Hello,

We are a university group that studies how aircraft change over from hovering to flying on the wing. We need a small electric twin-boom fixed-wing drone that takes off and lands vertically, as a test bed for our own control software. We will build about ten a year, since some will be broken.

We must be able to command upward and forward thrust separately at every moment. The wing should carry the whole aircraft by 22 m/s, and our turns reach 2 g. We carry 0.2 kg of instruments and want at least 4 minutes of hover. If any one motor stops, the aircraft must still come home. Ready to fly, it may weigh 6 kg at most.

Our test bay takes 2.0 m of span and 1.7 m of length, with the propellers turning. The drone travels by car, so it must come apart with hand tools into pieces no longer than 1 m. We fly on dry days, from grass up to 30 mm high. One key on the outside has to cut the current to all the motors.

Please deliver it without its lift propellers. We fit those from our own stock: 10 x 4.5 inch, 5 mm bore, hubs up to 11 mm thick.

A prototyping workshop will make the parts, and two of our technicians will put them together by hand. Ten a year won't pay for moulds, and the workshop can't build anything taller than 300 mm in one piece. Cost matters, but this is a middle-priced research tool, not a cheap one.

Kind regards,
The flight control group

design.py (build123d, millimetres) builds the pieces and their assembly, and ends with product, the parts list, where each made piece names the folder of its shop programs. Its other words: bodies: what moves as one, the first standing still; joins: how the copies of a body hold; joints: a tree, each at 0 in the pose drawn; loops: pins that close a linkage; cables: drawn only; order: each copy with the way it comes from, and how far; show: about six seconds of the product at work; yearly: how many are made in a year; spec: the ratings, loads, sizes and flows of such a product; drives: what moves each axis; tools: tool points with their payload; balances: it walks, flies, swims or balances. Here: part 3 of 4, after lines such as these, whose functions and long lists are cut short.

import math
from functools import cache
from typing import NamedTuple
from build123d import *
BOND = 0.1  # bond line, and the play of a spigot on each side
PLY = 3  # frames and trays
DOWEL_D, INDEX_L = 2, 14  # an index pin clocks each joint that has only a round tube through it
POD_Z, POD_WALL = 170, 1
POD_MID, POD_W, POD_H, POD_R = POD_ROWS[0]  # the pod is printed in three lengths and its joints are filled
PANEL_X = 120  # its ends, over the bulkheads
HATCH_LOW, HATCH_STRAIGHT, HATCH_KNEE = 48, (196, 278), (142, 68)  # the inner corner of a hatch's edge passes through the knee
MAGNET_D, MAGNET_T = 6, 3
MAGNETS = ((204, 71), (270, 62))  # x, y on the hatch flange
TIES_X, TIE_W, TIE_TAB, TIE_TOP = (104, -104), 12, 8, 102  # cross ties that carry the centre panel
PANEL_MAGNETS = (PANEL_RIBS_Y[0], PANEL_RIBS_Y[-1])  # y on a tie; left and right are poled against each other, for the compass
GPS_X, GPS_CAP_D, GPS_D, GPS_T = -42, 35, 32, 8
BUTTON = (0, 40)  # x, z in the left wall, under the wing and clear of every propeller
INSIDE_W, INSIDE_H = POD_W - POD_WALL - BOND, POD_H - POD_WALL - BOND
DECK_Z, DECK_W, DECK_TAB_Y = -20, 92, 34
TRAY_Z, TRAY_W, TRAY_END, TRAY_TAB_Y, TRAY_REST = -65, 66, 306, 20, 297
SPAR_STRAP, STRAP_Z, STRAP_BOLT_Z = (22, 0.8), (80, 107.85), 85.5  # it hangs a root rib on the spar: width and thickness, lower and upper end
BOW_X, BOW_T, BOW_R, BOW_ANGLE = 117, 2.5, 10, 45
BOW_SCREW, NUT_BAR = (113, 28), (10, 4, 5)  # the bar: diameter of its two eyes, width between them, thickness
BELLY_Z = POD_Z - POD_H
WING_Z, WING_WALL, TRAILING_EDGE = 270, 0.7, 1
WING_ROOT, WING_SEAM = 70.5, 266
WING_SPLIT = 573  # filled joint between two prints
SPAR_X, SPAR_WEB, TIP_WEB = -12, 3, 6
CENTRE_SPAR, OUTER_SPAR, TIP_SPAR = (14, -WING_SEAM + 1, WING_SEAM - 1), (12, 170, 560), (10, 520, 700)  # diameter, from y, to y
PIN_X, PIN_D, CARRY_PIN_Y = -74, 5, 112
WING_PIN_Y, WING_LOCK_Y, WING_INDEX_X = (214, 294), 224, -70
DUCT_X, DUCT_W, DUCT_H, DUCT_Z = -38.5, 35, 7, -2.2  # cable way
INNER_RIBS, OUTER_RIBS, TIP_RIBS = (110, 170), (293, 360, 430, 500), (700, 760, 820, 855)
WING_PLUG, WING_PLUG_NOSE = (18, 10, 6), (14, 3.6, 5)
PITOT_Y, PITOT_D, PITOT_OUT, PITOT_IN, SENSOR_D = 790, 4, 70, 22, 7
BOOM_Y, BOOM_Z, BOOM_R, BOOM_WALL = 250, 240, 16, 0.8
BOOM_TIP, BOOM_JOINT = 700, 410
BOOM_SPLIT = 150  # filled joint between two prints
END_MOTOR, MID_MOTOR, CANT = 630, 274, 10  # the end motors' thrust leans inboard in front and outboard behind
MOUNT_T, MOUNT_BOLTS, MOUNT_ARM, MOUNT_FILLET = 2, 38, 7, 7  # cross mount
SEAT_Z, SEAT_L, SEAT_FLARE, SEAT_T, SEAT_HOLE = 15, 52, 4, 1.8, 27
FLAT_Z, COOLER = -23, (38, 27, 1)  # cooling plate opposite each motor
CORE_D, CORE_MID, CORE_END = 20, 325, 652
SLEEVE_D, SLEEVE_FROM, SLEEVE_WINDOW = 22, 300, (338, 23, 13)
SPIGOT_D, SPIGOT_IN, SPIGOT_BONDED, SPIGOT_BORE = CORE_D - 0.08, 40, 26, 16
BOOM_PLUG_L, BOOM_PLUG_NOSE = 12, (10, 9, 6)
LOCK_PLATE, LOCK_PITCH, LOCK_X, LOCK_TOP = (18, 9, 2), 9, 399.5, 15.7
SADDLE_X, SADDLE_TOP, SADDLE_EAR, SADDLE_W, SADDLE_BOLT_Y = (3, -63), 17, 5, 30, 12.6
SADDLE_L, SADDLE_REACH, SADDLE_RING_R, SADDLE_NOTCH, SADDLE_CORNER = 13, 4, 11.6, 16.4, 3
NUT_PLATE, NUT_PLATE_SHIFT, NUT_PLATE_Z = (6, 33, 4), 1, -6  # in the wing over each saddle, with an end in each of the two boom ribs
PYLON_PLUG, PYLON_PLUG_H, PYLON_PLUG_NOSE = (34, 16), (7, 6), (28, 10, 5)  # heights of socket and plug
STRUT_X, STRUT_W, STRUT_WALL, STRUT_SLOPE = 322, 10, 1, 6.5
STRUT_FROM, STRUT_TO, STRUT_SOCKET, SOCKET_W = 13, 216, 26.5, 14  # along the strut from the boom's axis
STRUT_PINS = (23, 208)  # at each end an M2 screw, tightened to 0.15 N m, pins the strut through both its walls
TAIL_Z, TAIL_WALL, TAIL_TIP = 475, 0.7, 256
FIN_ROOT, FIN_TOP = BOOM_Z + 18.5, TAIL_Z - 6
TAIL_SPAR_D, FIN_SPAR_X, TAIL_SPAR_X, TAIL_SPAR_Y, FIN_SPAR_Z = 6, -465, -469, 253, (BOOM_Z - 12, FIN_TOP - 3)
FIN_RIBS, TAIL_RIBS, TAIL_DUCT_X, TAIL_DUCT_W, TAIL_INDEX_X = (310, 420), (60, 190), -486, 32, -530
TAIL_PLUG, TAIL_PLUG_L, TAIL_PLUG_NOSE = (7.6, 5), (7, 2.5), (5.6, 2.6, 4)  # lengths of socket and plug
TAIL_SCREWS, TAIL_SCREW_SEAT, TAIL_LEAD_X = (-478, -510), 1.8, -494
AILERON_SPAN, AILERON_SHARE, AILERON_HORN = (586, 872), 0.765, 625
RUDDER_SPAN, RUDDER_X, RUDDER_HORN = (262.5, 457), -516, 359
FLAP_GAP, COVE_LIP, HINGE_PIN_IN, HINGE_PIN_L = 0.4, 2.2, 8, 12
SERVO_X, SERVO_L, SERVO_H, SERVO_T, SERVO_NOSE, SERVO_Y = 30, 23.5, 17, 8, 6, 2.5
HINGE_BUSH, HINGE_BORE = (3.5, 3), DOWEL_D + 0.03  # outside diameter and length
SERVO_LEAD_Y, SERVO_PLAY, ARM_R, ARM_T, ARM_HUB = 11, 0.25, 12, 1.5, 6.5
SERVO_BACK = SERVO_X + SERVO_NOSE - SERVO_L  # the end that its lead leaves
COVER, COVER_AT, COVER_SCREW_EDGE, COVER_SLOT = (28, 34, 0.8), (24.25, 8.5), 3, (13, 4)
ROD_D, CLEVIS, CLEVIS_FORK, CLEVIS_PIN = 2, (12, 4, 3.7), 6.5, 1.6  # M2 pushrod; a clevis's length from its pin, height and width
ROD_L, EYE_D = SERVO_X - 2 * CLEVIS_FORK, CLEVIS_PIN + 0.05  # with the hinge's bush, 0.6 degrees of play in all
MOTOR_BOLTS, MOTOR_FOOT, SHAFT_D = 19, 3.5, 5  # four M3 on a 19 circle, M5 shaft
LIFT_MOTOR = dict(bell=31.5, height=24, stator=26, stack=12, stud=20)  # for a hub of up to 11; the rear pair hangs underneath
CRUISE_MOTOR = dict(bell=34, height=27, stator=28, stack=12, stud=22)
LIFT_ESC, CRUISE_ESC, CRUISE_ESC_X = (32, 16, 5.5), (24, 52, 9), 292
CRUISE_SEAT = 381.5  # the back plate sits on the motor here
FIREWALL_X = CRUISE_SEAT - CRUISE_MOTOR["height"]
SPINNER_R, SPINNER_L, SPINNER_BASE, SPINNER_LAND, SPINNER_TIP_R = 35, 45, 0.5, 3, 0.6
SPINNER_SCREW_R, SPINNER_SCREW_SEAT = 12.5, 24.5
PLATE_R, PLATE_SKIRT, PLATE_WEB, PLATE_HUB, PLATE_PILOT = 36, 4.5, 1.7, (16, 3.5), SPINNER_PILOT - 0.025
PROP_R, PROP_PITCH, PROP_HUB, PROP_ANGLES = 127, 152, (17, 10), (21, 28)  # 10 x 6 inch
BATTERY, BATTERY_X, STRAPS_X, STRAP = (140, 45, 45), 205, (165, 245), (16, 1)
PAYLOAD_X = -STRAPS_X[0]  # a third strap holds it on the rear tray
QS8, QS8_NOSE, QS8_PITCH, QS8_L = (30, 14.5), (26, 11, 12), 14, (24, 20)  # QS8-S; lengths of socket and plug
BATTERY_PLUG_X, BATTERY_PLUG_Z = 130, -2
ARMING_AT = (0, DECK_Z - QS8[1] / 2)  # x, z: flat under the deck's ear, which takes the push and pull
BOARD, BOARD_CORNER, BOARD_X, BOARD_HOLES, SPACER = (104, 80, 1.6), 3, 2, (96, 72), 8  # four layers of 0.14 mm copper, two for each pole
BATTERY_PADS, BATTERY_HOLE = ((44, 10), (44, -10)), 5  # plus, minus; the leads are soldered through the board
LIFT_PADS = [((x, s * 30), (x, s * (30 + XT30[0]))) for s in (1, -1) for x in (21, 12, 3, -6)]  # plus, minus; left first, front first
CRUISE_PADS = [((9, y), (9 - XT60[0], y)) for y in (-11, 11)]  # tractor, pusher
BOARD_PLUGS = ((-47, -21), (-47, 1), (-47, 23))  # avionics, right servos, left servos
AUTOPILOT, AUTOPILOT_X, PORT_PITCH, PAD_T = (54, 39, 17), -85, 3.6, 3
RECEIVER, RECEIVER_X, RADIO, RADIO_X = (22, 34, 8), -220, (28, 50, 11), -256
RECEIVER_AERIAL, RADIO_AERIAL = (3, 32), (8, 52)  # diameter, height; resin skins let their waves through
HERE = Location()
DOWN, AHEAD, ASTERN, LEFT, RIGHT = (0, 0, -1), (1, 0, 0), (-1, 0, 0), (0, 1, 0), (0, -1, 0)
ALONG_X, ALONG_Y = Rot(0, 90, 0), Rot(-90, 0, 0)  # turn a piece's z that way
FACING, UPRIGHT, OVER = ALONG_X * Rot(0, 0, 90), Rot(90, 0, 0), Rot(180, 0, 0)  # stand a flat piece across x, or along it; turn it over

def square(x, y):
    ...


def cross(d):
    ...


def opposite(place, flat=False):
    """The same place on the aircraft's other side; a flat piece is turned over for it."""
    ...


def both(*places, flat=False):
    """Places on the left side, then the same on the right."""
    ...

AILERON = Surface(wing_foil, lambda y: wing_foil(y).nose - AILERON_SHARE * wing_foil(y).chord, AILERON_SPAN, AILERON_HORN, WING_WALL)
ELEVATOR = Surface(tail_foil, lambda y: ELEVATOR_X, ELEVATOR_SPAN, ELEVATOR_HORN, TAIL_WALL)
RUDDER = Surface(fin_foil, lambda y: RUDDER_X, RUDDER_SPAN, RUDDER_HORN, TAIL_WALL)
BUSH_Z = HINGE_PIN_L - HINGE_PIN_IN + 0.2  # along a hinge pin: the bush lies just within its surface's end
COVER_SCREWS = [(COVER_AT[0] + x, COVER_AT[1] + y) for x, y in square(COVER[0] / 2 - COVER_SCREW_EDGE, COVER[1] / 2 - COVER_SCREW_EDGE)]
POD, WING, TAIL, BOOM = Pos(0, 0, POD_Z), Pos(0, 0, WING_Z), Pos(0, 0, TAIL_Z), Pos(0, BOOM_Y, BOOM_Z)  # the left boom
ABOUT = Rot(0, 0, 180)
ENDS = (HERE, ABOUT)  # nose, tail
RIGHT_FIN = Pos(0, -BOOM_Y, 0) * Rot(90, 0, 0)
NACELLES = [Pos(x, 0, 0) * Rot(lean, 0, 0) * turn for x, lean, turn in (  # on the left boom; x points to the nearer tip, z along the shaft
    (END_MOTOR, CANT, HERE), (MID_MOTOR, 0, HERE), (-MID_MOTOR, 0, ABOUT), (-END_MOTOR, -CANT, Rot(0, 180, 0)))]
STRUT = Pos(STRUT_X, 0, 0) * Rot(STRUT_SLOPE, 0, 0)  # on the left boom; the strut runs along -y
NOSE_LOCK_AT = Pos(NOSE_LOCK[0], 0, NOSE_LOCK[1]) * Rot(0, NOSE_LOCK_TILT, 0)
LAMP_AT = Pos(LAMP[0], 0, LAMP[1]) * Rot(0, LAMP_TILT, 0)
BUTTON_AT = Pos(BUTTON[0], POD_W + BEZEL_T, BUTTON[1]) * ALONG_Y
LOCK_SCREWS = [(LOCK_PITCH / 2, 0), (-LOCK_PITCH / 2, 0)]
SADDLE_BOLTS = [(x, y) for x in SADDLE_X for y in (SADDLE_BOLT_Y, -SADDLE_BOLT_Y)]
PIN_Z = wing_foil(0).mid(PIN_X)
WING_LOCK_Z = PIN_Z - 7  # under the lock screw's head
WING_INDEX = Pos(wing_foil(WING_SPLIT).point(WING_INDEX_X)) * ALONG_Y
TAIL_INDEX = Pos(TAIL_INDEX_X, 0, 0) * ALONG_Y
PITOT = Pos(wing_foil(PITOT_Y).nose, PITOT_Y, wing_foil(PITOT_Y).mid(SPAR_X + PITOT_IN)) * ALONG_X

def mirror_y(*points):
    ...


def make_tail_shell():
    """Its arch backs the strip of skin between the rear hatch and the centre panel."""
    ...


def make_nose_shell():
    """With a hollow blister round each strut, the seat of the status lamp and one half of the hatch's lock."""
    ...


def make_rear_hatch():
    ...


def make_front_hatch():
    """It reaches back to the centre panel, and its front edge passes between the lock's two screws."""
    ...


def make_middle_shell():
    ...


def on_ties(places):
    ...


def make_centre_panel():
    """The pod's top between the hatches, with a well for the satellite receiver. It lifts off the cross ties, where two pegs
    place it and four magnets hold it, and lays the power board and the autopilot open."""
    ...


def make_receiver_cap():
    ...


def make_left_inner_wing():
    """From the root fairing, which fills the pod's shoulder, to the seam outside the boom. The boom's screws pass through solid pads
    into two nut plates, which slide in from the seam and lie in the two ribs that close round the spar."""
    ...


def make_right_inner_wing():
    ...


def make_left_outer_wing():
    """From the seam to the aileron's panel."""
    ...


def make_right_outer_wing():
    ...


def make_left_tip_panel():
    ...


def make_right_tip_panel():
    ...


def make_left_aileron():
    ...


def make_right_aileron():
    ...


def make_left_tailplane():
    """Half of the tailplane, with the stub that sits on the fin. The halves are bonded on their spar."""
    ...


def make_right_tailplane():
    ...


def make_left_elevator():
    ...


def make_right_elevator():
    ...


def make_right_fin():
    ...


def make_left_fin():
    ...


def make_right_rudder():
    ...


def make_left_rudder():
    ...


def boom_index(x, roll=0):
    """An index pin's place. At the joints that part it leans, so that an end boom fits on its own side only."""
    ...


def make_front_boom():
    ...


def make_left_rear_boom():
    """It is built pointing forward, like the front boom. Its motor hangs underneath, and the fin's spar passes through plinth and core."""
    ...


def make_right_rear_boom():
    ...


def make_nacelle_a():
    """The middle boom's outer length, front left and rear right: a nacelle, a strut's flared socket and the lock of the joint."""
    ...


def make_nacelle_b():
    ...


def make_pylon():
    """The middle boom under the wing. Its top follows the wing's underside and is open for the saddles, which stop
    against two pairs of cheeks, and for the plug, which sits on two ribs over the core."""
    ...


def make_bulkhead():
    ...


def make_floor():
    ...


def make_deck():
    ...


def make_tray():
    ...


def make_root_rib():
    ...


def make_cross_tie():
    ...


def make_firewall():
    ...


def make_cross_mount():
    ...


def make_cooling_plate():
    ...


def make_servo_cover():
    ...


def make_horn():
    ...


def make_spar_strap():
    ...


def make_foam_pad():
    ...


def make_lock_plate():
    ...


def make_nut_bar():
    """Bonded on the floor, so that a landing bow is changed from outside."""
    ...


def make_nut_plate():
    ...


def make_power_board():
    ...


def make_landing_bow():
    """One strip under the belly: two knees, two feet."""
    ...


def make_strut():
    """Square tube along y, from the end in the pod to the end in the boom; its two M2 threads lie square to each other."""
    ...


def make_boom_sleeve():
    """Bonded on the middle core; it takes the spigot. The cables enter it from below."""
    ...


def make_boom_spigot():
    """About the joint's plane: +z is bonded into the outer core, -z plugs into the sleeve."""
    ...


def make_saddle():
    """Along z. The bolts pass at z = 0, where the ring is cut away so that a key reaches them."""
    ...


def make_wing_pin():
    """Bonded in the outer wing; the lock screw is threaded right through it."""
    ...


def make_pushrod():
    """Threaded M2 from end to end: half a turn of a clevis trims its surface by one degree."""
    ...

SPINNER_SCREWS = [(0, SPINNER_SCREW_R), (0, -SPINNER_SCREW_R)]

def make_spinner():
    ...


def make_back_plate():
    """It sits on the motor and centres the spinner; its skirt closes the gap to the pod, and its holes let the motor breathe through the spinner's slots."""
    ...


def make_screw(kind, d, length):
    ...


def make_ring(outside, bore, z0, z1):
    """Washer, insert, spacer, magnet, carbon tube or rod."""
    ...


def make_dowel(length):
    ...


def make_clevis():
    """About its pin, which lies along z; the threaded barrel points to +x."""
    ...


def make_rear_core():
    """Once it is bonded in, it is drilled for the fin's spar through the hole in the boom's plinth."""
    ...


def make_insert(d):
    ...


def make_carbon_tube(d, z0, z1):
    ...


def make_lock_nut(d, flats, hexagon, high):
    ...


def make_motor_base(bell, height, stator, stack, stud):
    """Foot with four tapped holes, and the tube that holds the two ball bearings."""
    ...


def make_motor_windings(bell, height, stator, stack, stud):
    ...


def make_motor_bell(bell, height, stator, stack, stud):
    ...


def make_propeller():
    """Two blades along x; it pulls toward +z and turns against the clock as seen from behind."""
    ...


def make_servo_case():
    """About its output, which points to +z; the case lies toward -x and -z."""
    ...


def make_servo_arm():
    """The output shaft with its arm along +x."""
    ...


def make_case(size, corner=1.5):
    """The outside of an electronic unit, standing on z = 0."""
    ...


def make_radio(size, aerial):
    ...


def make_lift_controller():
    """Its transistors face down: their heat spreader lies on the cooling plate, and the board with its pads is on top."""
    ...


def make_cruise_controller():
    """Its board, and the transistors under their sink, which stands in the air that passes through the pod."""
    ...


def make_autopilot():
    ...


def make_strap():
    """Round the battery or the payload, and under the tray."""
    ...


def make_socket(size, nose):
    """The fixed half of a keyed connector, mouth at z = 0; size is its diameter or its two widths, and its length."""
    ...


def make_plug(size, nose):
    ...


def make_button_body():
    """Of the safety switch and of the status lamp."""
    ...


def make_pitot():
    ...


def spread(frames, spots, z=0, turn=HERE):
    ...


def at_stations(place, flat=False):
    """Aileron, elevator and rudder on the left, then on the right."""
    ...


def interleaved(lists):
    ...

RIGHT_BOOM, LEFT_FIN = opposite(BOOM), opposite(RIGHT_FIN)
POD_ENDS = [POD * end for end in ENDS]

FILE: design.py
MAGNET_FACES = [*spread(POD_ENDS, mirror_y(*MAGNETS), HATCH_LOW), *spread([POD], on_ties(PANEL_MAGNETS), TIE_TOP)]
LIFT = both(*[BOOM * at for at in NACELLES])
SEATS = [at * Pos(0, 0, SEAT_Z) for at in LIFT]
LIFT_MOTORS = [at * Pos(0, 0, MOUNT_T) for at in SEATS]
CRUISE_MOTORS = [end * Pos(FIREWALL_X, 0, 0) * FACING for end in POD_ENDS]
CRUISE_HUBS = [end * Pos(CRUISE_SEAT, 0, 0) * FACING * Rot(0, 0, a) for end, a in zip(POD_ENDS, PROP_ANGLES)]
NUT_SEATS = [at * Pos(0, 0, LIFT_MOTOR["height"]) for at in LIFT_MOTORS] + [at * Pos(0, 0, PLATE_HUB[1] + PROP_HUB[1]) for at in CRUISE_HUBS]
BOOM_ENDS = both(BOOM, BOOM * ABOUT)
BOOM_PLUGS = [at * Pos(BOOM_JOINT - SPIGOT_IN, 0, 0) * FACING for at in BOOM_ENDS]
BOOM_LOCKS = [at * Pos(LOCK_X, 0, LOCK_TOP) for at in BOOM_ENDS]
STRUTS = both(BOOM * STRUT, BOOM * Pos(-2 * STRUT_X, 0, 0) * STRUT, flat=True)
STRUT_PIN_AT = both(*[at * Pos(0, -STRUT_PINS[0], -SOCKET_W / 2) * OVER for at in STRUTS[:2]])
TIE_PIN_AT = both(*[at * Pos(0, -STRUT_PINS[1], 0) * Rot(0, -way * 90, 0) * Pos(0, 0, SOCKET_W / 2) for at, way in zip(STRUTS, (1, -1))])
BOOM_INDEX = both(*[BOOM * boom_index(way * BOOM_SPLIT) for way in (1, -1)])
END_INDEX = both(*[BOOM * boom_index(way * BOOM_JOINT, CANT) for way in (1, -1)])
PYLON_PLUGS = both(BOOM * Pos(DUCT_X, 0, SADDLE_TOP) * OVER)
STRAP_SEATS = both(WING * Pos(SPAR_X, WING_ROOT - BOND - PLY - SPAR_STRAP[1] / 2, 0) * UPRIGHT, flat=True)
STRAP_INSERTS = both(POD * Pos(SPAR_X, WING_ROOT, STRAP_BOLT_Z) * UPRIGHT)
SERVOS = at_stations(Pos(SERVO_X, 0, 0) * UPRIGHT)
HINGES = at_stations(UPRIGHT)
EYES = at_stations(Pos(0, 0, -ARM_R) * UPRIGHT)
CLEVISES = interleaved([EYES, at_stations(Pos(SERVO_X, 0, -ARM_R) * ABOUT * UPRIGHT)])
HINGE_PINS = [place for pins in ([f * p for p in s.pins()] for f, s in ((WING, AILERON), (TAIL, ELEVATOR), (RIGHT_FIN, RUDDER))) for place in pins]
HINGE_PINS = [*HINGE_PINS[:4], *map(opposite, HINGE_PINS[4:] + HINGE_PINS[:4]), *HINGE_PINS[4:]]
WING_PLUGS = both(WING * Pos(DUCT_X, WING_SEAM, DUCT_Z) * ALONG_Y)
WING_LOCKS = both(WING * Pos(PIN_X, WING_LOCK_Y, WING_LOCK_Z) * OVER)
TAIL_PLUGS = both(Pos(TAIL_LEAD_X, BOOM_Y, FIN_TOP))
TAIL_FIXINGS = [(x, y) for y in (BOOM_Y, -BOOM_Y) for x in TAIL_SCREWS]
DECK, TRAYS = POD * Pos(0, 0, DECK_Z + PLY), [end * Pos(0, 0, TRAY_Z + PLY) for end in POD_ENDS]  # their upper faces
FLOOR_TOP = POD_Z - INSIDE_H + PLY
BOARD_AT = DECK * Pos(BOARD_X, 0, SPACER)
BOARD_FIXINGS = square(BOARD_HOLES[0] / 2, BOARD_HOLES[1] / 2)
BATTERY_PLUG = POD * Pos(BATTERY_PLUG_X, 0, BATTERY_PLUG_Z) * FACING
ARMING = POD * Pos(ARMING_AT[0], POD_W, ARMING_AT[1]) * ALONG_Y
GPS_AT = POD * Pos(GPS_X, 0, POD_H - 1.5 - GPS_T)
SIDES = ("left", "right")
LIFT_NAMES = [f"{side} lift {k}" for side in SIDES for k in (1, 2, 3, 4)]
CRUISE_NAMES = ["tractor", "pusher"]
SURFACE_NAMES = [f"{side} {name}" for side in SIDES for name in ("aileron", "elevator", "rudder")]


if __name__ == "__main__":
    def copies(part, places):
        return [place * part for place in places]

    cruise_motor = [make(**CRUISE_MOTOR) for make in (make_motor_base, make_motor_windings, make_motor_bell)]
    lift_motor = [make(**LIFT_MOTOR) for make in (make_motor_base, make_motor_windings, make_motor_bell)]
    qs8 = make_socket((*QS8, QS8_L[0]), QS8_NOSE), make_plug((*QS8, QS8_L[1]), QS8_NOSE)
    button = make_button_body(), make_ring(4.5, 0, -3, 1.5)
    wing_plug = (WING_PLUG[0], WING_PLUG[2], WING_PLUG[1])
    assembly = Compound(children=[
        POD * make_middle_shell(),  # Middle shell-1
        POD * make_nose_shell(),  # Nose shell-1
        POD * ABOUT * make_tail_shell(),  # Tail shell-1
        POD * make_front_hatch(),  # Front hatch-1
        POD * ABOUT * make_rear_hatch(),  # Rear hatch-1
        POD * make_centre_panel(),  # Centre panel-1
        POD * Pos(GPS_X, 0, POD_H - 1) * make_receiver_cap(),  # Receiver cap-1
        *copies(make_ring(MAGNET_D, 0, 0, MAGNET_T), [at * Pos(0, 0, z) for z in (-MAGNET_T, 0) for at in MAGNET_FACES]),  # Magnet
        *copies(make_bulkhead(), [end * Pos(PANEL_X, 0, 0) * FACING for end in POD_ENDS]),  # Bulkhead
        Pos(0, 0, FLOOR_TOP - PLY / 2) * make_floor(),  # Floor-1
        DECK * Pos(0, 0, -PLY / 2) * make_deck(),  # Deck-1
        *copies(make_tray(), [at * Pos(0, 0, -PLY / 2) for at in TRAYS]),  # Tray
        *copies(make_root_rib(), both(POD * Pos(0, WING_ROOT - BOND - PLY / 2, 0) * UPRIGHT, flat=True)),  # Root rib
        *copies(make_spar_strap(), STRAP_SEATS),  # Spar strap
        *copies(make_screw("ISO7380", 3, 8), [at * Pos(0, 0, BOND + PLY + SPAR_STRAP[1]) for at in STRAP_INSERTS]),  # Strap bolt
        *copies(make_cross_tie(), spread([POD], on_ties([0]), TIE_TOP - PLY / 2)),  # Cross tie
        *copies(make_firewall(), [at * Pos(0, 0, -PLY / 2) for at in CRUISE_MOTORS]),  # Firewall
        *copies(make_landing_bow(), [end * Pos(BOW_X, 0, 0) for end in ENDS]),  # Landing bow
        *copies(make_screw("ISO7380", 4, 12), spread([HERE], square(*BOW_SCREW), BELLY_Z - BOW_T, OVER)),  # Bow screw
        *copies(make_nut_bar(), spread(ENDS, [(BOW_SCREW[0], 0)], FLOOR_TOP)),  # Nut bar

        BOARD_AT * make_power_board(),  # Power board-1
        *copies(make_ring(6, 3, 0, SPACER), spread([BOARD_AT], BOARD_FIXINGS, -SPACER)),  # Board spacer
        *copies(make_screw("ISO7380", 3, 5), spread([BOARD_AT], BOARD_FIXINGS, BOARD[2])),  # Board screw
        *copies(make_screw("ISO7380", 3, 6), spread([BOARD_AT], BOARD_FIXINGS, -SPACER - PLY, OVER)),  # Spacer screw
        DECK * Pos(AUTOPILOT_X, 0, PAD_T / 2) * make_foam_pad(),  # Foam pad-1
        DECK * Pos(AUTOPILOT_X, 0, PAD_T) * make_autopilot(),  # Autopilot-1
        GPS_AT * make_ring(GPS_D, 0, 0, GPS_T),  # Satellite receiver-1
        TRAYS[1] * Pos(-RECEIVER_X, 0, 0) * make_radio(RECEIVER, RECEIVER_AERIAL),  # Radio receiver-1
        TRAYS[1] * Pos(-RADIO_X, 0, 0) * make_radio(RADIO, RADIO_AERIAL),  # Telemetry radio-1
        TRAYS[0] * Pos(BATTERY_X, 0, 0) * make_case(BATTERY, 4),  # Battery-1
        *copies(make_strap(), spread(TRAYS[:1], [(x, 0) for x in (*STRAPS_X, PAYLOAD_X)], (BATTERY[2] - PLY) / 2)),  # Battery strap
        BATTERY_PLUG * qs8[0],  # Battery socket-1
        BATTERY_PLUG * qs8[1],  # Battery plug-1
        ARMING * qs8[0],  # Arming socket-1
        ARMING * qs8[1],  # Arming key-1
        POD * BUTTON_AT * button[0],  # Safety switch-1
        POD * BUTTON_AT * button[1],  # Safety button-1
        POD * LAMP_AT * button[0],  # Status lamp-1
        POD * LAMP_AT * button[1],  # Status lens-1

        *copies(cruise_motor[0], CRUISE_MOTORS),  # Cruise motor base
        *copies(cruise_motor[1], CRUISE_MOTORS),  # Cruise motor windings
        *copies(cruise_motor[2], CRUISE_MOTORS),  # Cruise motor bell
        *copies(make_screw("ISO7380", 3, 6), spread(CRUISE_MOTORS, cross(MOTOR_BOLTS), -PLY, OVER)),  # Firewall screw
        *copies(make_cruise_controller(), [at * Pos(CRUISE_ESC_X, 0, 0) for at in TRAYS]),  # Cruise controller
        *copies(make_back_plate(), CRUISE_HUBS),  # Back plate
        *copies(make_propeller(), [at * Pos(0, 0, PLATE_HUB[1] + PROP_HUB[1] / 2) * turn for at, turn in zip(CRUISE_HUBS, (HERE, OVER))]),  # Propeller
        *copies(make_spinner(), [at * Pos(0, 0, SPINNER_BASE) for at in CRUISE_HUBS]),  # Spinner
        *copies(make_screw("ISO4762", 2.5, 25), spread(CRUISE_HUBS, SPINNER_SCREWS, SPINNER_BASE + SPINNER_SCREW_SEAT)),  # Spinner screw

        WING * make_left_inner_wing(),  # Left inner wing-1
        WING * make_right_inner_wing(),  # Right inner wing-1
        WING * make_left_outer_wing(),  # Left outer wing-1
        WING * make_right_outer_wing(),  # Right outer wing-1
        WING * make_left_tip_panel(),  # Left tip panel-1
        WING * make_right_tip_panel(),  # Right tip panel-1
        WING * make_left_aileron(),  # Left aileron-1
        WING * make_right_aileron(),  # Right aileron-1
        WING * Pos(SPAR_X, 0, 0) * ALONG_Y * make_carbon_tube(*CENTRE_SPAR),  # Centre spar-1
        *copies(make_carbon_tube(*OUTER_SPAR), both(WING * Pos(SPAR_X, 0, 0) * ALONG_Y)),  # Outer spar
        *copies(make_carbon_tube(*TIP_SPAR), both(WING * Pos(SPAR_X, 0, 0) * ALONG_Y)),  # Tip spar
        WING * Pos(PIN_X, 0, PIN_Z) * ALONG_Y * make_ring(PIN_D, 0, -CARRY_PIN_Y, CARRY_PIN_Y),  # Rear spar-1
        *copies(make_wing_pin(), both(WING * Pos(PIN_X, WING_PIN_Y[0], PIN_Z) * ALONG_Y)),  # Wing pin
        *copies(make_screw("ISO7380", 2.5, 10), WING_LOCKS),  # Wing lock screw
        *copies(make_socket(wing_plug, WING_PLUG_NOSE), WING_PLUGS),  # Wing socket

        *copies(make_plug(wing_plug, WING_PLUG_NOSE), WING_PLUGS),  # Wing plug
        WING * PITOT * make_pitot(),  # Pitot tube-1

        *copies(make_pylon(), (BOOM, RIGHT_BOOM)),  # Pylon
        *copies(make_nacelle_a(), (BOOM, RIGHT_BOOM * ABOUT)),  # Nacelle A
        *copies(make_nacelle_b(), (BOOM * ABOUT, RIGHT_BOOM)),  # Nacelle B
        *copies(make_front_boom(), both(BOOM * Rot(CANT, 0, 0))),  # Front boom
        BOOM * ABOUT * make_left_rear_boom(),  # Left rear boom-1
        RIGHT_BOOM * ABOUT * make_right_rear_boom(),  # Right rear boom-1
        *copies(make_carbon_tube(CORE_D, -CORE_MID, CORE_MID), both(BOOM * ALONG_X)),  # Middle core
        *copies(make_carbon_tube(CORE_D, BOOM_JOINT, CORE_END), [at * ALONG_X for at in BOOM_ENDS[0::2]]),  # End core
        *copies(make_rear_core(), [at * ALONG_X for at in BOOM_ENDS[1::2]]),  # Rear core
        *copies(make_dowel(INDEX_L), [at * Pos(0, 0, -INDEX_L / 2) for at in (*BOOM_INDEX, *END_INDEX, *both(WING * WING_INDEX), TAIL * TAIL_INDEX)]),  # Index pin
        *copies(make_saddle(), spread((BOOM, RIGHT_BOOM), [(x, 0) for x in SADDLE_X], 0, FACING)),  # Saddle
        *copies(make_screw("ISO4762", 2.5, 16), spread((BOOM, RIGHT_BOOM), SADDLE_BOLTS, SADDLE_TOP - SADDLE_EAR, OVER)),  # Saddle screw
        *copies(make_nut_plate(), [WING * turn * Pos(way * x, BOOM_Y, NUT_PLATE_Z) for turn, way in zip(ENDS, (1, -1)) for x in SADDLE_X]),  # Nut plate
        *copies(make_socket((*PYLON_PLUG, PYLON_PLUG_H[0]), PYLON_PLUG_NOSE), PYLON_PLUGS),  # Pylon socket
        *copies(make_plug((*PYLON_PLUG, PYLON_PLUG_H[1]), PYLON_PLUG_NOSE), PYLON_PLUGS),  # Pylon plug
        *copies(make_boom_sleeve(), BOOM_ENDS),  # Boom sleeve
        *copies(make_boom_spigot(), [at * Pos(BOOM_JOINT, 0, 0) * ALONG_X for at in BOOM_ENDS]),  # Boom spigot
        *copies(make_socket((CORE_D - BOND, BOOM_PLUG_L), BOOM_PLUG_NOSE), BOOM_PLUGS),  # Boom socket
        *copies(make_plug((SPIGOT_BORE - BOND, BOOM_PLUG_L), BOOM_PLUG_NOSE), BOOM_PLUGS),  # Boom plug
        *copies(make_lock_plate(), [*BOOM_LOCKS, POD * NOSE_LOCK_AT]),  # Lock plate
        *copies(make_screw("ISO10642", 2, 8), spread(BOOM_LOCKS, LOCK_SCREWS)),  # Boom lock screw
        *copies(make_screw("ISO10642", 2, 6), spread([POD * NOSE_LOCK_AT], LOCK_SCREWS)),  # Hatch lock screw
        *copies(make_strut(), STRUTS),  # Strut
        *copies(make_screw("ISO4762", 2, 12), STRUT_PIN_AT),  # Strut pin
        *copies(make_screw("ISO4762", 2, 12), TIE_PIN_AT),  # Tie pin

        *copies(lift_motor[0], LIFT_MOTORS),  # Lift motor base
        *copies(lift_motor[1], LIFT_MOTORS),  # Lift motor windings
        *copies(lift_motor[2], LIFT_MOTORS),  # Lift motor bell
        *copies(make_ring(10, 5.3, 0, 1), NUT_SEATS),  # Shaft washer
        *copies(make_lock_nut(5, 8, 4.7, 6.2), [at * Pos(0, 0, 1) for at in NUT_SEATS]),  # Shaft nut
        *copies(make_cross_mount(), [at * Pos(0, 0, MOUNT_T / 2) for at in SEATS]),  # Cross mount
        *copies(make_screw("ISO7380", 3, 5), spread(SEATS, cross(MOTOR_BOLTS), 0, OVER)),  # Motor screw
        *copies(make_screw("ISO4762", 3, 6), spread(SEATS, cross(MOUNT_BOLTS), MOUNT_T)),  # Mount screw
        *copies(make_cooling_plate(), [at * Pos(0, 0, FLAT_Z + COOLER[2] / 2) for at in LIFT]),  # Cooling plate
        *copies(make_lift_controller(), [at * Pos(0, 0, FLAT_Z + COOLER[2]) for at in LIFT]),  # Lift controller
        *copies(make_insert(3), [*spread(SEATS, cross(MOUNT_BOLTS)), *STRAP_INSERTS]),  # Large insert
        *copies(make_insert(2.5), spread([HERE], TAIL_FIXINGS, FIN_TOP)),  # Medium insert
        *copies(make_insert(2), spread([POD * NOSE_LOCK_AT], LOCK_SCREWS, -LOCK_PLATE[2])),  # Small insert

        LEFT_FIN * make_left_fin(),  # Left fin-1
        RIGHT_FIN * make_right_fin(),  # Right fin-1
        LEFT_FIN * make_left_rudder(),  # Left rudder-1
        RIGHT_FIN * make_right_rudder(),  # Right rudder-1
        TAIL * make_left_tailplane(),  # Left tailplane-1
        TAIL * make_right_tailplane(),  # Right tailplane-1
        TAIL * make_left_elevator(),  # Left elevator-1
        TAIL * make_right_elevator(),  # Right elevator-1
        *copies(make_carbon_tube(TAIL_SPAR_D, *FIN_SPAR_Z), both(Pos(FIN_SPAR_X, BOOM_Y, 0))),  # Fin spar
        TAIL * Pos(TAIL_SPAR_X, 0, 0) * ALONG_Y * make_carbon_tube(TAIL_SPAR_D, -TAIL_SPAR_Y, TAIL_SPAR_Y),  # Tail spar-1
        *copies(make_socket((*TAIL_PLUG, TAIL_PLUG_L[0]), TAIL_PLUG_NOSE), TAIL_PLUGS),  # Tail socket
        *copies(make_plug((*TAIL_PLUG, TAIL_PLUG_L[1]), TAIL_PLUG_NOSE), TAIL_PLUGS),  # Tail plug
        *copies(make_screw("ISO4762", 2.5, 12), spread([TAIL], TAIL_FIXINGS, TAIL_SCREW_SEAT)),  # Tail screw

        *copies(make_servo_case(), SERVOS),  # Servo case
        *copies(make_servo_arm(), at_stations(Pos(SERVO_X, 0, 0) * UPRIGHT * Rot(0, 0, -90))),  # Servo arm
        *copies(make_servo_cover(), at_stations(Pos(*COVER_AT, -(SERVO_T + COVER[2]) / 2), flat=True)),  # Servo cover
        *copies(make_screw("TAPPING", 1.7, 6), interleaved(at_stations(Pos(x, y, -SERVO_T / 2 - COVER[2]) * OVER) for x, y in COVER_SCREWS)),  # Cover screw
        *copies(make_horn(), at_stations(UPRIGHT, flat=True)),  # Horn
        *copies(make_pushrod(), [at * Pos(CLEVIS_FORK + ROD_L, 0, 0) * ALONG_X for at in EYES]),  # Pushrod
        *copies(make_clevis(), CLEVISES),  # Clevis
        *copies(make_ring(HINGE_BUSH[0], HINGE_BORE, BUSH_Z, BUSH_Z + HINGE_BUSH[1]), HINGE_PINS),  # Hinge bush
        *copies(make_dowel(HINGE_PIN_L), HINGE_PINS),  # Hinge pin
    ])


# ================================================================ cables
MAIN, CRUISE_FEED, LIFT_FEED, CRUISE_PHASE, PHASE, SERVO_FEED, SIGNAL = 6.5, 3, 2.2, 2.2, 1.6, 1.3, 0.9  # silicone wire of 8, 14, 18, 18, 20, 22 and 26 AWG
POLES, THROTTLE_CORES, SERVO_CORES = ("red", "black"), ("white", "black"), ("brown", "red", "orange")
BUS_CORES = (*POLES, "yellow", "white")  # supply, ground and the two lines of a serial or I2C port
SIX_CORES = (*BUS_CORES, "green", "blue")
FEED_LANE, THROTTLE_LANES, LANES = -28, (-26.5, -29.5, -48, -51), dict(aileron=-34, pitot=-37.5, rudder=-42, elevator=-45)  # x in the inner wing
BOOM_LANES, LANE_R = (1.15, 3.45, 5.5, 7.2), 12.6  # y to each side of a boom's crown: plus, minus, throttle, tail servo
END_LANES = ((5, 2.4, 10, -14.5), (-5, 2.4, 10, -14.5), (5, -0.2, 7.4, -12.5))  # y and z in an end core; how far past its end, and how low, they turn back
LANE_Z, BOARD_TOP = WING_Z + DUCT_Z, BOARD_AT.position.Z + BOARD[2]
ESC_TOP = FLAT_Z + COOLER[2] + LIFT_ESC[2] - 1
SOCKET_BACK, PLUG_BACK = BOOM_JOINT - SPIGOT_IN - BOOM_PLUG_L, BOOM_JOINT - SPIGOT_IN + BOOM_PLUG_L


def spot(place, *point):
    return (place * Pos(*point)).position


def listed(v):
    return [round(c, 3) for c in v]


def cable(d, colour, corners, side=1):
    """A lead along straight runs, bent to a little over three diameters at each corner."""
    p = [Vector(v.X, side * v.Y, v.Z) for v in map(Vector, corners)]
    ways = [(b - a).normalized() for a, b in zip(p, p[1:])]
    through = [(p[0], ways[0])]
    for before, at, after, a, b in zip(p, p[1:], p[2:], ways, ways[1:]):
        reach = min(max(3.4 * d * math.tan(math.radians(a.get_angle(b) / 2)), 1.5), 0.97 * (at - through[-1][0]).length, 0.8 * (after - at).length)
        through += [(at - a * reach, a), (at + b * reach, b)]
    through.append((p[-1], ways[-1]))
    return {"d": d, "finish": colour + " plastic", "through": [["frame", listed(at), listed(way)] for at, way in through]}


def lead(corners, side=1, colours=SERVO_CORES, d=SIGNAL):
    """Thin cores that lie against each other all the way."""
    p = [Vector(v) for v in corners]
    ways = [(b - a).normalized() for a, b in zip(p, p[1:])]
    start, found = Plane(p[0], z_dir=ways[0]).location, []
    for k, colour in enumerate(colours):
        core = [spot(start * Rot(0, 0, 360 * k / len(colours)), 0.52 * d / math.sin(math.pi / len(colours)), 0, 0)]
        for at, a, b in zip(p[1:], ways, [*ways[1:], ways[-1]]):
            core.append(core[-1] + a * ((at - core[-1]).dot(a + b) / a.dot(a + b)))
        found.append(cable(d, colour, core, side))
    return found


def from_pad(x, y, up):
    return [(BOARD_X + x, y, BOARD_TOP), (BOARD_X + x, y, BOARD_TOP + up)]


def from_port(k, up=14, row=1):
    """The autopilot's sockets, thirteen in each row, counted from the front."""
    x, y, z = AUTOPILOT_X + PORT_PITCH * (6 - k), row * (AUTOPILOT[1] / 2 - 6), DECK.position.Z + PAD_T + AUTOPILOT[2]
    return [(x, y, z), (x, y, z + up)]


def into_servo(frame, side):
    """Along the cove from one side, then into the servo's end."""
    return [spot(frame, x, SERVO_LEAD_Y + side * y, 0) for x, y in ((SERVO_BACK - 3.8, 25), (SERVO_BACK - 3.8, 0), (SERVO_BACK, 0))]


def to_pylon(start, x, z):
    """Up into the wing, along its duct, and down on the pylon's socket; the signals pass over the supply."""
    land, top = BOOM_Y + (3 if z > LANE_Z else -4), BOOM_Z + SADDLE_TOP + PYLON_PLUG_H[0]
    return [*start, (x, 52 if z < LANE_Z else 44, z), (x, land - 9, z), (x, land, top)]


def along_boom(way, y):
    """From the pylon's plug over a saddle, along the top of the core, and half round it within the middle nacelle."""
    def on_core(x, turned, radius):
        angle = math.asin(y / LANE_R) + math.radians(turned)
        return way * x, radius * math.sin(angle), radius * math.cos(angle)

    high, past = LANE_R + 0.3 + (abs(y) / 5.3) ** 2, way * SADDLE_X[way < 0] + SADDLE_L - 2
    over_saddle = [(DUCT_X + way * PYLON_PLUG[0] / 2, y, high), (way * past, y, high), on_core(past + 14, 0, LANE_R)]
    turns = [on_core(MID_MOTOR - 69 + 11 * k - 0.38 * y, 45 * k, LANE_R + (0 < k < 4)) for k in range(5)]
    return [spot(BOOM, *p) for p in over_saddle + turns]


def into_sleeve(way, y, y_in):
    """On under the core and the sleeve, and through its window to the socket."""
    under = [(x, a, -math.sqrt((SLEEVE_D / 2 + 1.4) ** 2 - a * a)) for x, a in ((SLEEVE_FROM - 6, y), (CORE_MID + 3, y_in))]
    corners = (*under, (SOCKET_BACK - 8, y_in, -4), (SOCKET_BACK, y_in, -4))
    return [spot(BOOM, way * x, a, z) for x, a, z in corners]


def phase_leads(at, x0, out, side):
    """From a lift motor's windings, through its seat and past the core, to its controller."""
    found, way = [], math.copysign(1, x0)
    for k in (-1, 0, 1):
        x, y, fanned = x0 + 1.25 * k * way, 7.4 - 1.25 * k, x0 + 1.8 * k * way
        down = [(x, y, SEAT_Z + MOUNT_T + MOTOR_FOOT + 0.4), (x, y, 12.5), (fanned, 13, 3), (fanned, 13, -8), (fanned, 7, ESC_TOP)]
        found.append(cable(PHASE, "black", [spot(at, a, out * b, c) for a, b, c in down], side))
    return found


def boom_cables(side):
    """Each of a boom's four controllers has a fused supply pair and a throttle lead of its own."""
    def run(k, corners):
        return [cable(LIFT_FEED, POLES[k], corners, side)] if k < 2 else lead(corners, side, THROTTLE_CORES)

    found = []
    for n, (at, pads) in enumerate(zip(LIFT[:4], LIFT_PADS)):
        way, is_end = 1 if n < 2 else -1, n in (0, 3)
        for k in range(3):
            start = from_pad(*pads[k], 22 + 6 * k) if k < 2 else from_port(n)
            x, z = (FEED_LANE - 3 * (2 * n + 1 - k), LANE_Z - 1.3) if k < 2 else (THROTTLE_LANES[n], LANE_Z + 1.3)
            y = BOOM_LANES[k] * (-1 if is_end else 1)
            found += run(k, to_pylon(start, x, z))
            if is_end:
                inside, high, past, low = END_LANES[k]
                bend = CORE_END - END_MOTOR + past
                found += run(k, [*along_boom(way, y), *into_sleeve(way, -y, -y - BOOM_LANES[1])])
                pad = (LIFT_ESC[0] / 2 - 1.5, inside + (k == 2) * 2, ESC_TOP + 0.3)
                found += run(k, [spot(at, *p) for p in ((PLUG_BACK - END_MOTOR, inside, high), (bend, inside, high), (bend, inside, low), pad)])
            else:
                found += run(k, [*along_boom(way, y), spot(at, -11, -way * y, ESC_TOP)])
        found += phase_leads(at, -7.2 if is_end else 7.2, -way, side)
    return found


def wing_cables(side):
    """Through the wing's plug to the aileron's servo, and on the left to the pitot tube."""
    def through_plug(port, inner, outer, cores):
        to_socket = [*from_port(port), (inner, 44, LANE_Z + 1.3), (inner, WING_SEAM - WING_PLUG[1], LANE_Z + 1.3)]
        return lead(to_socket, side, cores), [(outer, WING_SEAM + WING_PLUG[1], LANE_Z), (outer, WING_SPLIT + 8, LANE_Z)]

    found, outer = through_plug(4, LANES["aileron"], LANES["pitot"], SERVO_CORES)
    found += lead([*outer, *into_servo(WING * AILERON.frame(), -1)], side)
    if side > 0:
        inner, outer = through_plug(5, LANES["pitot"], LANES["aileron"], BUS_CORES)
        tube, behind, ahead = spot(WING * PITOT, 0, 0, -PITOT_IN), SPAR_X - 6.6, SPAR_X + 5.5
        past_servo = [(behind, AILERON_HORN - 14, 0), (behind, AILERON_HORN + 32, 0), (DUCT_X + 12, TIP_RIBS[0] - 10, -0.5)]
        through_web = [(DUCT_X + 12, PITOT_Y - 10, 0), (ahead, PITOT_Y - 10, 0)]
        found += inner + lead([*outer, *[spot(WING, *p) for p in past_servo + through_web], (ahead, PITOT_Y, tube.Z), tube], colours=BUS_CORES)
    return found


def tail_cables(side):
    """Along the boom, past the fin's spar, out of the core at the end nacelle, back to the fin, and up to the rudder's and elevator's servos."""
    def fin(*points):
        return [(x, BOOM_Y, z) for x, z in points]

    rudder, elevator = into_servo(RIGHT_FIN * RUDDER.frame(), -1), into_servo(TAIL * ELEVATOR.frame(), 1)
    ends = {"rudder": [*fin((TAIL_LEAD_X - 2, FIN_RIBS[0] + 5)), *[(p.X, -p.Y, p.Z) for p in rudder]],
            "elevator": fin((TAIL_LEAD_X + 2, FIN_ROOT + 12), (FIN_SPAR_X - 8, FIN_RIBS[0] - 8), (FIN_SPAR_X - 8, RUDDER_HORN + 35),
                            (TAIL_LEAD_X, FIN_TOP - 25), (TAIL_LEAD_X, FIN_TOP - TAIL_PLUG_L[0]))}
    from_plug = fin((TAIL_LEAD_X, FIN_TOP + TAIL_PLUG_L[1]), (TAIL_LEAD_X, TAIL_Z + 0.5))
    found = lead([*from_plug, (TAIL_LEAD_X, TAIL_RIBS[1] - 10, TAIL_Z), *elevator], side)
    for k, ((name, end), s) in enumerate(zip(ends.items(), (1, -1))):
        found += lead(to_pylon(from_port(6 + k), LANES[name], LANE_Z + 1.3), side)
        found += lead([*along_boom(-1, s * BOOM_LANES[3]), *into_sleeve(-1, -s * BOOM_LANES[3], -s * 4.6)], side)
        y = s * 5
        core = [(-PLUG_BACK, y, 3.5), (-CORE_END - 4.5, y, 3.5), (-CORE_END - 4.5, y, 11.8), (-CORE_END + 90, y, 11.8)]
        found += lead([*[spot(BOOM, *p) for p in (*core, (TAIL_LEAD_X - 25, y / 4, 12.3), (end[0][0], y / 4, 12.3))], *end], side)
    return found


def supply_cables():
    """The battery's two leads arch to its plug, with slack to pull it; from the socket the plus lead goes under the deck to the arming key and back, and both go to the power board."""
    half, top, plug_z, arm_z = QS8_PITCH / 2, TRAYS[0].position.Z + BATTERY[2], POD_Z + BATTERY_PLUG_Z, POD_Z + ARMING_AT[1]
    back, wall, key_x = BATTERY_PLUG_X - QS8_L[0], POD_W - QS8_L[0], ARMING_AT[0]
    terminal, plug, arch = BATTERY_X + BATTERY[0] / 2 - 8, BATTERY_PLUG_X + QS8_L[1], top + 50
    plus, minus = (from_pad(*pad, 30) for pad in BATTERY_PADS)
    found = [cable(MAIN, colour, [(terminal, y, top), (terminal, y, arch), (plug + 65, y, arch), (plug + 25, y, plug_z), (plug, y, plug_z)])
             for colour, y in zip(POLES, (half, -half))]
    to_key = [(back, half, plug_z), (back - 14, half, plug_z), (back - 40, half, arm_z), (key_x - half, 20, arm_z), (key_x - half, wall, arm_z)]
    from_key = [(key_x + half, wall, arm_z), (key_x + half, 34, arm_z), (back - 12, 24, arm_z), (back - 12, 24, plus[1][2])]
    return found + [cable(MAIN, "red", to_key),
                    cable(MAIN, "red", [*from_key, *plus[::-1]]),
                    cable(MAIN, "black", [(back, -half, plug_z), (back - 10, -half, plug_z), (minus[0][0] + 14, minus[0][1], plug_z + 25), minus[0]])]


def cruise_cables():
    """Supply and throttle to both controllers, beside the battery and beside the payload, and their phases through the firewalls."""
    found, tray = [], TRAYS[0].position.Z
    esc = tray + CRUISE_ESC[2] - 1
    for way, pads in zip((1, -1), CRUISE_PADS):
        for k in range(3):
            y, up = -way * (29 + 3.5 * k), 34 + 4 * k
            start = from_pad(*pads[k], up) if k < 2 else from_port(9, BOARD_TOP + up - from_port(9)[0][2], -way)
            beside = [(way * (PANEL_X + 16), y, BOARD_TOP + up), (way * (STRAPS_X[0] + 25), y, tray + 22), (way * (CRUISE_ESC_X - 20), y, tray + 22)]
            corners = [*start, *beside, (way * (CRUISE_ESC_X - 9), y + way * 14, esc)]
            found += [cable(CRUISE_FEED, POLES[k], corners)] if k < 2 else lead(corners, colours=THROTTLE_CORES)
    for k in (-1, 0, 1):
        y, z = 8.9 + 1.65 * k, -8.9 + 1.65 * k
        rise = [(CRUISE_ESC_X + 9, y + 3 * k, esc - POD_Z), (CRUISE_ESC_X + 12, y + 3 * k, -34)]
        corners = [*rise, (FIREWALL_X - 18, y, z), (FIREWALL_X + MOTOR_FOOT + 0.4, y, z)]
        found += [cable(CRUISE_PHASE, "black", [spot(end, *p) for p in corners]) for end in POD_ENDS]
    return found


def avionics_cables():
    """The three 5 V rails to the autopilot; from there to the satellite receiver, the safety switch, the status lamp and the two radios."""
    def over(start, port, row):
        return [*start, *from_port(port, start[1][2] - from_port(port)[0][2], row)[::-1]]

    found = lead(over(from_pad(*BOARD_PLUGS[0], 22), 5, -1), colours=SIX_CORES)
    for plug, row in zip(BOARD_PLUGS[1:], (-1, 1)):
        found += lead(over(from_pad(*plug, 28), 8, row), colours=POLES, d=SERVO_FEED)
    found += lead([*from_port(10, 55), (GPS_X, 6, GPS_AT.position.Z - 25), spot(GPS_AT, 0, 6, 0)], colours=SIX_CORES)
    found += lead([*from_port(11, 48), (-60, 0, POD_Z + 52), (BUTTON[0] + 10, 0, POD_Z + 52), *[spot(POD * BUTTON_AT, 0, 0, z) for z in (-22, -14)]])
    lamp = [spot(POD * LAMP_AT, 0, 0, z) for z in (-28, -14)]
    beside_battery = [(PANEL_X, -42, POD_Z + 42), (STRUT_X - 40, -42, lamp[0].Z)]
    found += lead([*from_port(12, 56), (-60, -4, POD_Z + 59), (0, -4, POD_Z + 59), *beside_battery, *lamp], colours=BUS_CORES)
    for port, x, high in ((11, RECEIVER_X, RECEIVER[2]), (10, RADIO_X, RADIO[2])):
        z, top = POD_Z + 55 - 3 * port, TRAYS[1].position.Z + high
        found += lead([*from_port(port, z - from_port(port)[0][2], -1), (-PANEL_X - 16, -30, z), (x, -30, top + 25), (x, -3, top + 12), (x, -3, top)], colours=BUS_CORES)
    return found


# ================================================================ product
def some(name, *numbers):
    return [f"{name}-{n}" for n in numbers]


def batch(name, k, size, first=0):
    """The k-th lot of that many copies."""
    return some(name, *range(first + k * size + 1, first + k * size + size + 1))


def way(place, *direction):
    return listed(spot(place, *direction) - place.position)


def put(names, place=HERE, direction=(0, 0, 1), travel=40, **more):
    return {"put": [names] if isinstance(names, str) else names, "from": way(place, *direction), "travel": travel, **more}


def first(*names):
    return {"put": list(names)}


def group(name, *steps):
    return {"group": name, "steps": list(steps)}


def glued(to, *names):
    return [[name, to, "glue"] for name in names]


LIFT_HOSTS = ["Front boom-1", "Nacelle A-1", "Nacelle B-1", "Left rear boom-1", "Front boom-2", "Nacelle B-2", "Nacelle A-2", "Right rear boom-1"]
SERVO_HOSTS = [f"{side} {name}-1" for side in ("Left", "Right") for name in ("tip panel", "tailplane", "fin")]
FLAPS = [name.capitalize() + "-1" for name in SURFACE_NAMES]
END_SHELLS, HATCHES = ["Nose shell-1", "Tail shell-1"], ["Front hatch-1", "Rear hatch-1"]
TIE_MAGNETS, TOP_MAGNETS = batch("Magnet", 0, 4, 8), batch("Magnet", 0, 4, 8 + len(MAGNET_FACES))
joins, order = [], []


def motor_steps(kind, k):
    return first(*[f"{kind} motor {part}-{k + 1}" for part in ("base", "windings", "bell")])


def lift_drive(k):
    """Steps that fit a nacelle with its controller and motor; what they need is built aside first."""
    at, host, n = LIFT[k], LIFT_HOSTS[k], k + 1
    joins.extend(glued(host, f"Cooling plate-{n}", *batch("Large insert", k, 4)) + glued(f"Cooling plate-{n}", f"Lift controller-{n}"))
    order.extend([group(f"controller {n}", first(f"Cooling plate-{n}"), put(f"Lift controller-{n}", at)),
                  group(f"lift motor {n}", motor_steps("Lift", k), put(f"Cross mount-{n}", at, DOWN), put(batch("Motor screw", k, 4), at, DOWN),
                        put(f"Shaft washer-{n}", at), put(f"Shaft nut-{n}", at))])
    return [put(batch("Large insert", k, 4), at), put(f"@controller {n}", at, DOWN), put(f"@lift motor {n}", at), put(batch("Mount screw", k, 4), at)]


def control_surface(k):
    """Steps that hinge a surface to its host and link it to its servo. The pins go in dry, and a drop of glue behind each seals it."""
    at, host, n = at_stations(HERE)[k], SERVO_HOSTS[k], k + 1
    joins.extend(glued(host, *batch("Hinge pin", k, 2)) + glued(FLAPS[k], f"Horn-{n}", *batch("Hinge bush", k, 2)) + glued(f"Servo cover-{n}", f"Servo case-{n}"))
    joins.append([f"Pushrod-{n}", f"Clevis-{2 * k + 2}", "glue"])  # the rod is locked in the servo's clevis; the horn's is turned to trim
    ends = [(2 * k + i + 1, HINGE_PINS[2 * k + i]) for i in (0, 1)]
    order.extend([group(SURFACE_NAMES[k], first(FLAPS[k]), put(f"Horn-{n}", at, DOWN), *[put(f"Hinge bush-{j}", pin, DOWN, 10) for j, pin in ends]),
                  group(f"servo {n}", first(f"Servo case-{n}", f"Servo arm-{n}"), put(f"Servo cover-{n}", at, DOWN)),
                  group(f"link {n}", first(f"Pushrod-{n}"), *[put(f"Clevis-{j}", CLEVISES[j - 1], ASTERN, 10) for j, _ in ends])])
    return [put(f"@{SURFACE_NAMES[k]}", HERE, ASTERN, 50), *[put(f"Hinge pin-{j}", pin, DOWN, 45) for j, pin in ends],
            put(f"@servo {n}", at, DOWN), put(batch("Cover screw", k, 4), at, DOWN), put(f"@link {n}", at, DOWN, 15)]


# "glue" is epoxy, but what must come off again is held by silicone (cooling plates) or tape (pad, autopilot, radios, cruise controllers)
# Every screw in a metal thread gets a drop of threadlocker, and the halves of each blind-mate plug are bonded while they are mated
# The pod: the frames go into the middle shell from both ends, and the nose and tail close it.
order.append(group("deck", first("Deck-1"), put(batch("Board spacer", 0, 4)), put(batch("Spacer screw", 0, 4), HERE, DOWN),
                   put("Power board-1"), put(batch("Board screw", 0, 4)), put("Foam pad-1"), put("Autopilot-1")))
order.append(group("floor", first("Floor-1"), put(batch("Nut bar", 0, 2))))
order += [group(f"root rib {n}", first(f"Root rib-{n}"), put(f"Spar strap-{n}", HERE, inboard)) for n, inboard in ((1, RIGHT), (2, LEFT))]
order.append(group("root ribs", first("@root rib 1"), put(batch("Cross tie", 0, 2), HERE, RIGHT), put("@root rib 2", HERE, RIGHT), put(TIE_MAGNETS)))
order.append(group("frames", first("Bulkhead-2"), put("@deck", HERE, AHEAD), put("@floor", HERE, AHEAD), put("@root ribs", HERE, AHEAD)))
order.append(group("front tray", first("Tray-1"), put("Cruise controller-1")))
order.append(group("rear tray", first("Tray-2"), put(["Cruise controller-2", "Radio receiver-1", "Telemetry radio-1"])))
order.append(group("top", first("Centre panel-1"), put("Satellite receiver-1"), put("Receiver cap-1"), put(TOP_MAGNETS, HERE, DOWN)))
for k, (shell, cover, at) in enumerate(zip(END_SHELLS, HATCHES, CRUISE_MOTORS)):
    n, low, high = k + 1, batch("Magnet", k, 4), batch("Magnet", k, 4, len(MAGNET_FACES))
    joins += glued(shell, f"Firewall-{n}", f"Tray-{n}", f"Bulkhead-{n}", "Middle shell-1", *low) + glued(cover, *high) + [[a, b, "magnet"] for a, b in zip(high, low)]
    joins += glued(f"Bulkhead-{n}", "Middle shell-1", "Floor-1", "Deck-1", "Root rib-1", "Root rib-2", f"Tray-{n}")
    joins += glued("Floor-1", f"Nut bar-{n}") + glued(f"Tray-{n}", f"Cruise controller-{n}")
    nose_only = [put("Small insert-1", NOSE_LOCK_AT), put(["Status lamp-1", "Status lens-1"], LAMP_AT)] if k == 0 else []
    order += [group(f"cruise motor {n}", motor_steps("Cruise", k), put(f"Firewall-{n}", at, DOWN), put(batch("Firewall screw", k, 4), at, DOWN)),
              group(f"pod end {n}", first(shell), put(low, travel=80), put(f"@cruise motor {n}", at, DOWN, 280), *nose_only),
              group(f"hatch {n}", first(cover), put(high, HERE, DOWN), *([put("Small insert-2", NOSE_LOCK_AT)] if k == 0 else []))]
joins += glued("Middle shell-1", "Floor-1", "Safety switch-1") + glued("Centre panel-1", "Satellite receiver-1", "Receiver cap-1", *TOP_MAGNETS)
joins += [join for k in range(2) for join in glued(f"Cross tie-{k + 1}", "Root rib-1", "Root rib-2", *TIE_MAGNETS[2 * k:2 * k + 2])]
joins += [[a, b, "magnet"] for a, b in zip(TOP_MAGNETS, TIE_MAGNETS)]
joins += glued("Foam pad-1", "Deck-1", "Autopilot-1") + glued("Tray-2", "Radio receiver-1", "Telemetry radio-1") + glued("Bulkhead-1", "Battery socket-1") + glued("Deck-1", "Arming socket-1")
joins += glued("Nose shell-1", "Small insert-1", "Status lamp-1") + glued("Front hatch-1", "Small insert-2")
joins += [["Battery plug-1", "Battery socket-1", "press"], ["Arming key-1", "Arming socket-1", "press"]]  # their sprung contacts hold them, and a hand parts them
joins += [[strap, other, "tie"] for strap in some("Battery strap", 1, 2) for other in ("Battery-1", "Tray-1")]  # hook and loop closes them
joins.append(["Battery strap-3", "Tray-2", "tie"])  # it stands open for the payload

# Wings, booms and tail, each built aside. An end boom is bonded on its spigot while that is locked in the sleeve, so that its index pin clocks it.
mounting = []

for s, (side, out, boom) in enumerate((("Left", LEFT, BOOM), ("Right", RIGHT, RIGHT_BOOM))):
    n, back = s + 1, tuple(-c for c in out)
    inner, outer, tip, fin, tail = (f"{side} {name}-1" for name in ("inner wing", "outer wing", "tip panel", "fin", "tailplane"))
    pitot, wing_index = ["Pitot tube-1"] if s == 0 else [], f"Index pin-{8 + n}"
    joins += glued(inner, "Centre spar-1", "Rear spar-1", f"Root rib-{n}", "Middle shell-1", f"Large insert-{32 + n}")
    joins += glued(inner, f"Wing socket-{n}", f"Pylon socket-{n}", *batch("Nut plate", s, 2)) + glued(f"Outer spar-{n}", f"Tip spar-{n}")
    joins += glued(outer, f"Outer spar-{n}", f"Wing pin-{n}", f"Wing plug-{n}", wing_index, tip) + glued(tip, f"Tip spar-{n}", wing_index, *pitot)
    joins += glued(f"Root rib-{n}", "Centre spar-1", "Rear spar-1", f"Spar strap-{n}") + glued(tail, "Tail spar-1", "Index pin-11", f"Tail plug-{n}")
    joins += glued(fin, f"Fin spar-{n}", f"Tail socket-{n}", *batch("Medium insert", s, 2)) + glued(f"Fin spar-{n}", f"Rear core-{n}")
    joins += glued(LIFT_HOSTS[4 * s + 3], fin, f"Fin spar-{n}") + glued(f"Middle core-{n}", f"Pylon-{n}", *batch("Saddle", s, 2)) + glued(f"Pylon-{n}", f"Pylon plug-{n}")
    order.append(group(inner[:-2], first(inner), put(f"Large insert-{32 + n}", HERE, back), put(f"Pylon socket-{n}", HERE, DOWN),
                       put([f"Wing socket-{n}", *batch("Nut plate", s, 2)], HERE, out)))
    order.append(group(tip[:-2], first(tip), *control_surface(3 * s), *([put(pitot, HERE, AHEAD)] if pitot else [])))
    order.append(group(outer[:-2], first(outer), put(f"Outer spar-{n}", HERE, back, 310), put([f"Wing pin-{n}", f"Wing plug-{n}"], HERE, back),
                       put([f"Tip spar-{n}", wing_index], HERE, out, 70), put("@" + tip[:-2], HERE, out, 140)))
    order.append(group(tail[:-2], first(tail), *control_surface(3 * s + 1), put(f"Tail plug-{n}", HERE, DOWN)))
    order.append(group(fin[:-2], first(fin), *control_surface(3 * s + 2),
                       put([*batch("Medium insert", s, 2), f"Tail socket-{n}"]), put(f"Fin spar-{n}", HERE, DOWN, 220)))
    middle = [first(f"Pylon-{n}"), put(batch("Saddle", s, 2), travel=50), put(f"Middle core-{n}", HERE, AHEAD, 490), put(f"Pylon plug-{n}")]
    ends = []
    for e, (near, far) in enumerate(((4 * s + 1, 4 * s), (4 * s + 2, 4 * s + 3))):
        j, at, core = 2 * s + e + 1, BOOM_ENDS[2 * s + e], f"{('End', 'Rear')[e]} core-{n}"
        joins += glued(LIFT_HOSTS[near], f"Pylon-{n}", f"Middle core-{n}", f"Boom sleeve-{j}") + glued(f"Boom sleeve-{j}", f"Middle core-{n}", f"Boom socket-{j}")
        joins += glued(core, LIFT_HOSTS[far], f"Boom spigot-{j}") + glued(f"Boom spigot-{j}", f"Boom plug-{j}")
        joins += glued(f"Index pin-{j}", f"Pylon-{n}", LIFT_HOSTS[near]) + glued(f"Index pin-{4 + j}", LIFT_HOSTS[far])
        order += [group(f"spigot {j}", first(f"Boom spigot-{j}"), put(f"Boom plug-{j}", at, ASTERN)),
                  group(f"boom end {j}", first(LIFT_HOSTS[far]), put([core, f"Index pin-{4 + j}"], at, ASTERN, 250), *lift_drive(far), *([put("@" + fin[:-2])] if e else []))]
        middle += [put(f"Index pin-{j}", at, AHEAD), put(LIFT_HOSTS[near], at, AHEAD, 190), put(f"Boom sleeve-{j}", at, AHEAD, 120), put(f"Boom socket-{j}", at, AHEAD, 70),
                   *lift_drive(near), put(f"@spigot {j}", at, AHEAD, 60), put(f"Lock plate-{j}"), put(batch("Boom lock screw", j - 1, 2))]
        ends += [put(f"Strut pin-{j}", STRUT_PIN_AT[j - 1]), put(f"Tie pin-{j}", TIE_PIN_AT[j - 1], travel=20), put(f"@boom end {j}", at, AHEAD, 60)]
    order.append(group(f"middle boom {n}", *middle))
    struts = batch("Strut", s, 2)
    mounting += [put(struts, STRUTS[2 * s], (0, 1, 0), 60),
                 put(f"@middle boom {n}", HERE, DOWN, 60, aside={name: way(STRUTS[2 * s], 0, STRUT_FROM - STRUT_SOCKET - 5, 0) for name in struts}),
                 put(batch("Saddle screw", s, 4), HERE, DOWN), *ends, put("@" + outer[:-2], HERE, out, 110), put(f"Wing lock screw-{n}", HERE, DOWN)]
joins.append(["Left tailplane-1", "Right tailplane-1", "glue"])
order.append(group("tailplane", first("@Left tailplane"), put(["Tail spar-1", "Index pin-11"], HERE, RIGHT, 265), put("@Right tailplane", HERE, RIGHT, 265)))

# The aircraft: pod and legs, centre wing, booms and outer wings, tailplane, propellers, battery and hatches.
# The leads of wings and booms are drawn in while each is aside, and plugged into the power board and the autopilot under the open centre panel.
order += [first("Middle shell-1"), put("@frames", HERE, ASTERN, 260), put("Bulkhead-1", HERE, AHEAD),
          put("Battery socket-1", HERE, AHEAD), put("Arming socket-1", HERE, LEFT), put(["Safety switch-1", "Safety button-1"], BUTTON_AT),
          put(batch("Landing bow", 0, 2), HERE, DOWN), put(batch("Bow screw", 0, 4), HERE, DOWN),
          put("@front tray", HERE, AHEAD), put("@rear tray", HERE, ASTERN), put("@pod end 1", HERE, AHEAD, 200), put("@pod end 2", HERE, ASTERN, 200),
          put(["Centre spar-1", "Rear spar-1"], HERE, LEFT, 360), put("@Left inner wing", HERE, LEFT, 210), put("@Right inner wing", HERE, RIGHT, 210),
          *[put(f"Strap bolt-{k + 1}", at, travel=15) for k, at in enumerate(STRAP_INSERTS)], *mounting, put("@tailplane"), put(batch("Tail screw", 0, 4))]
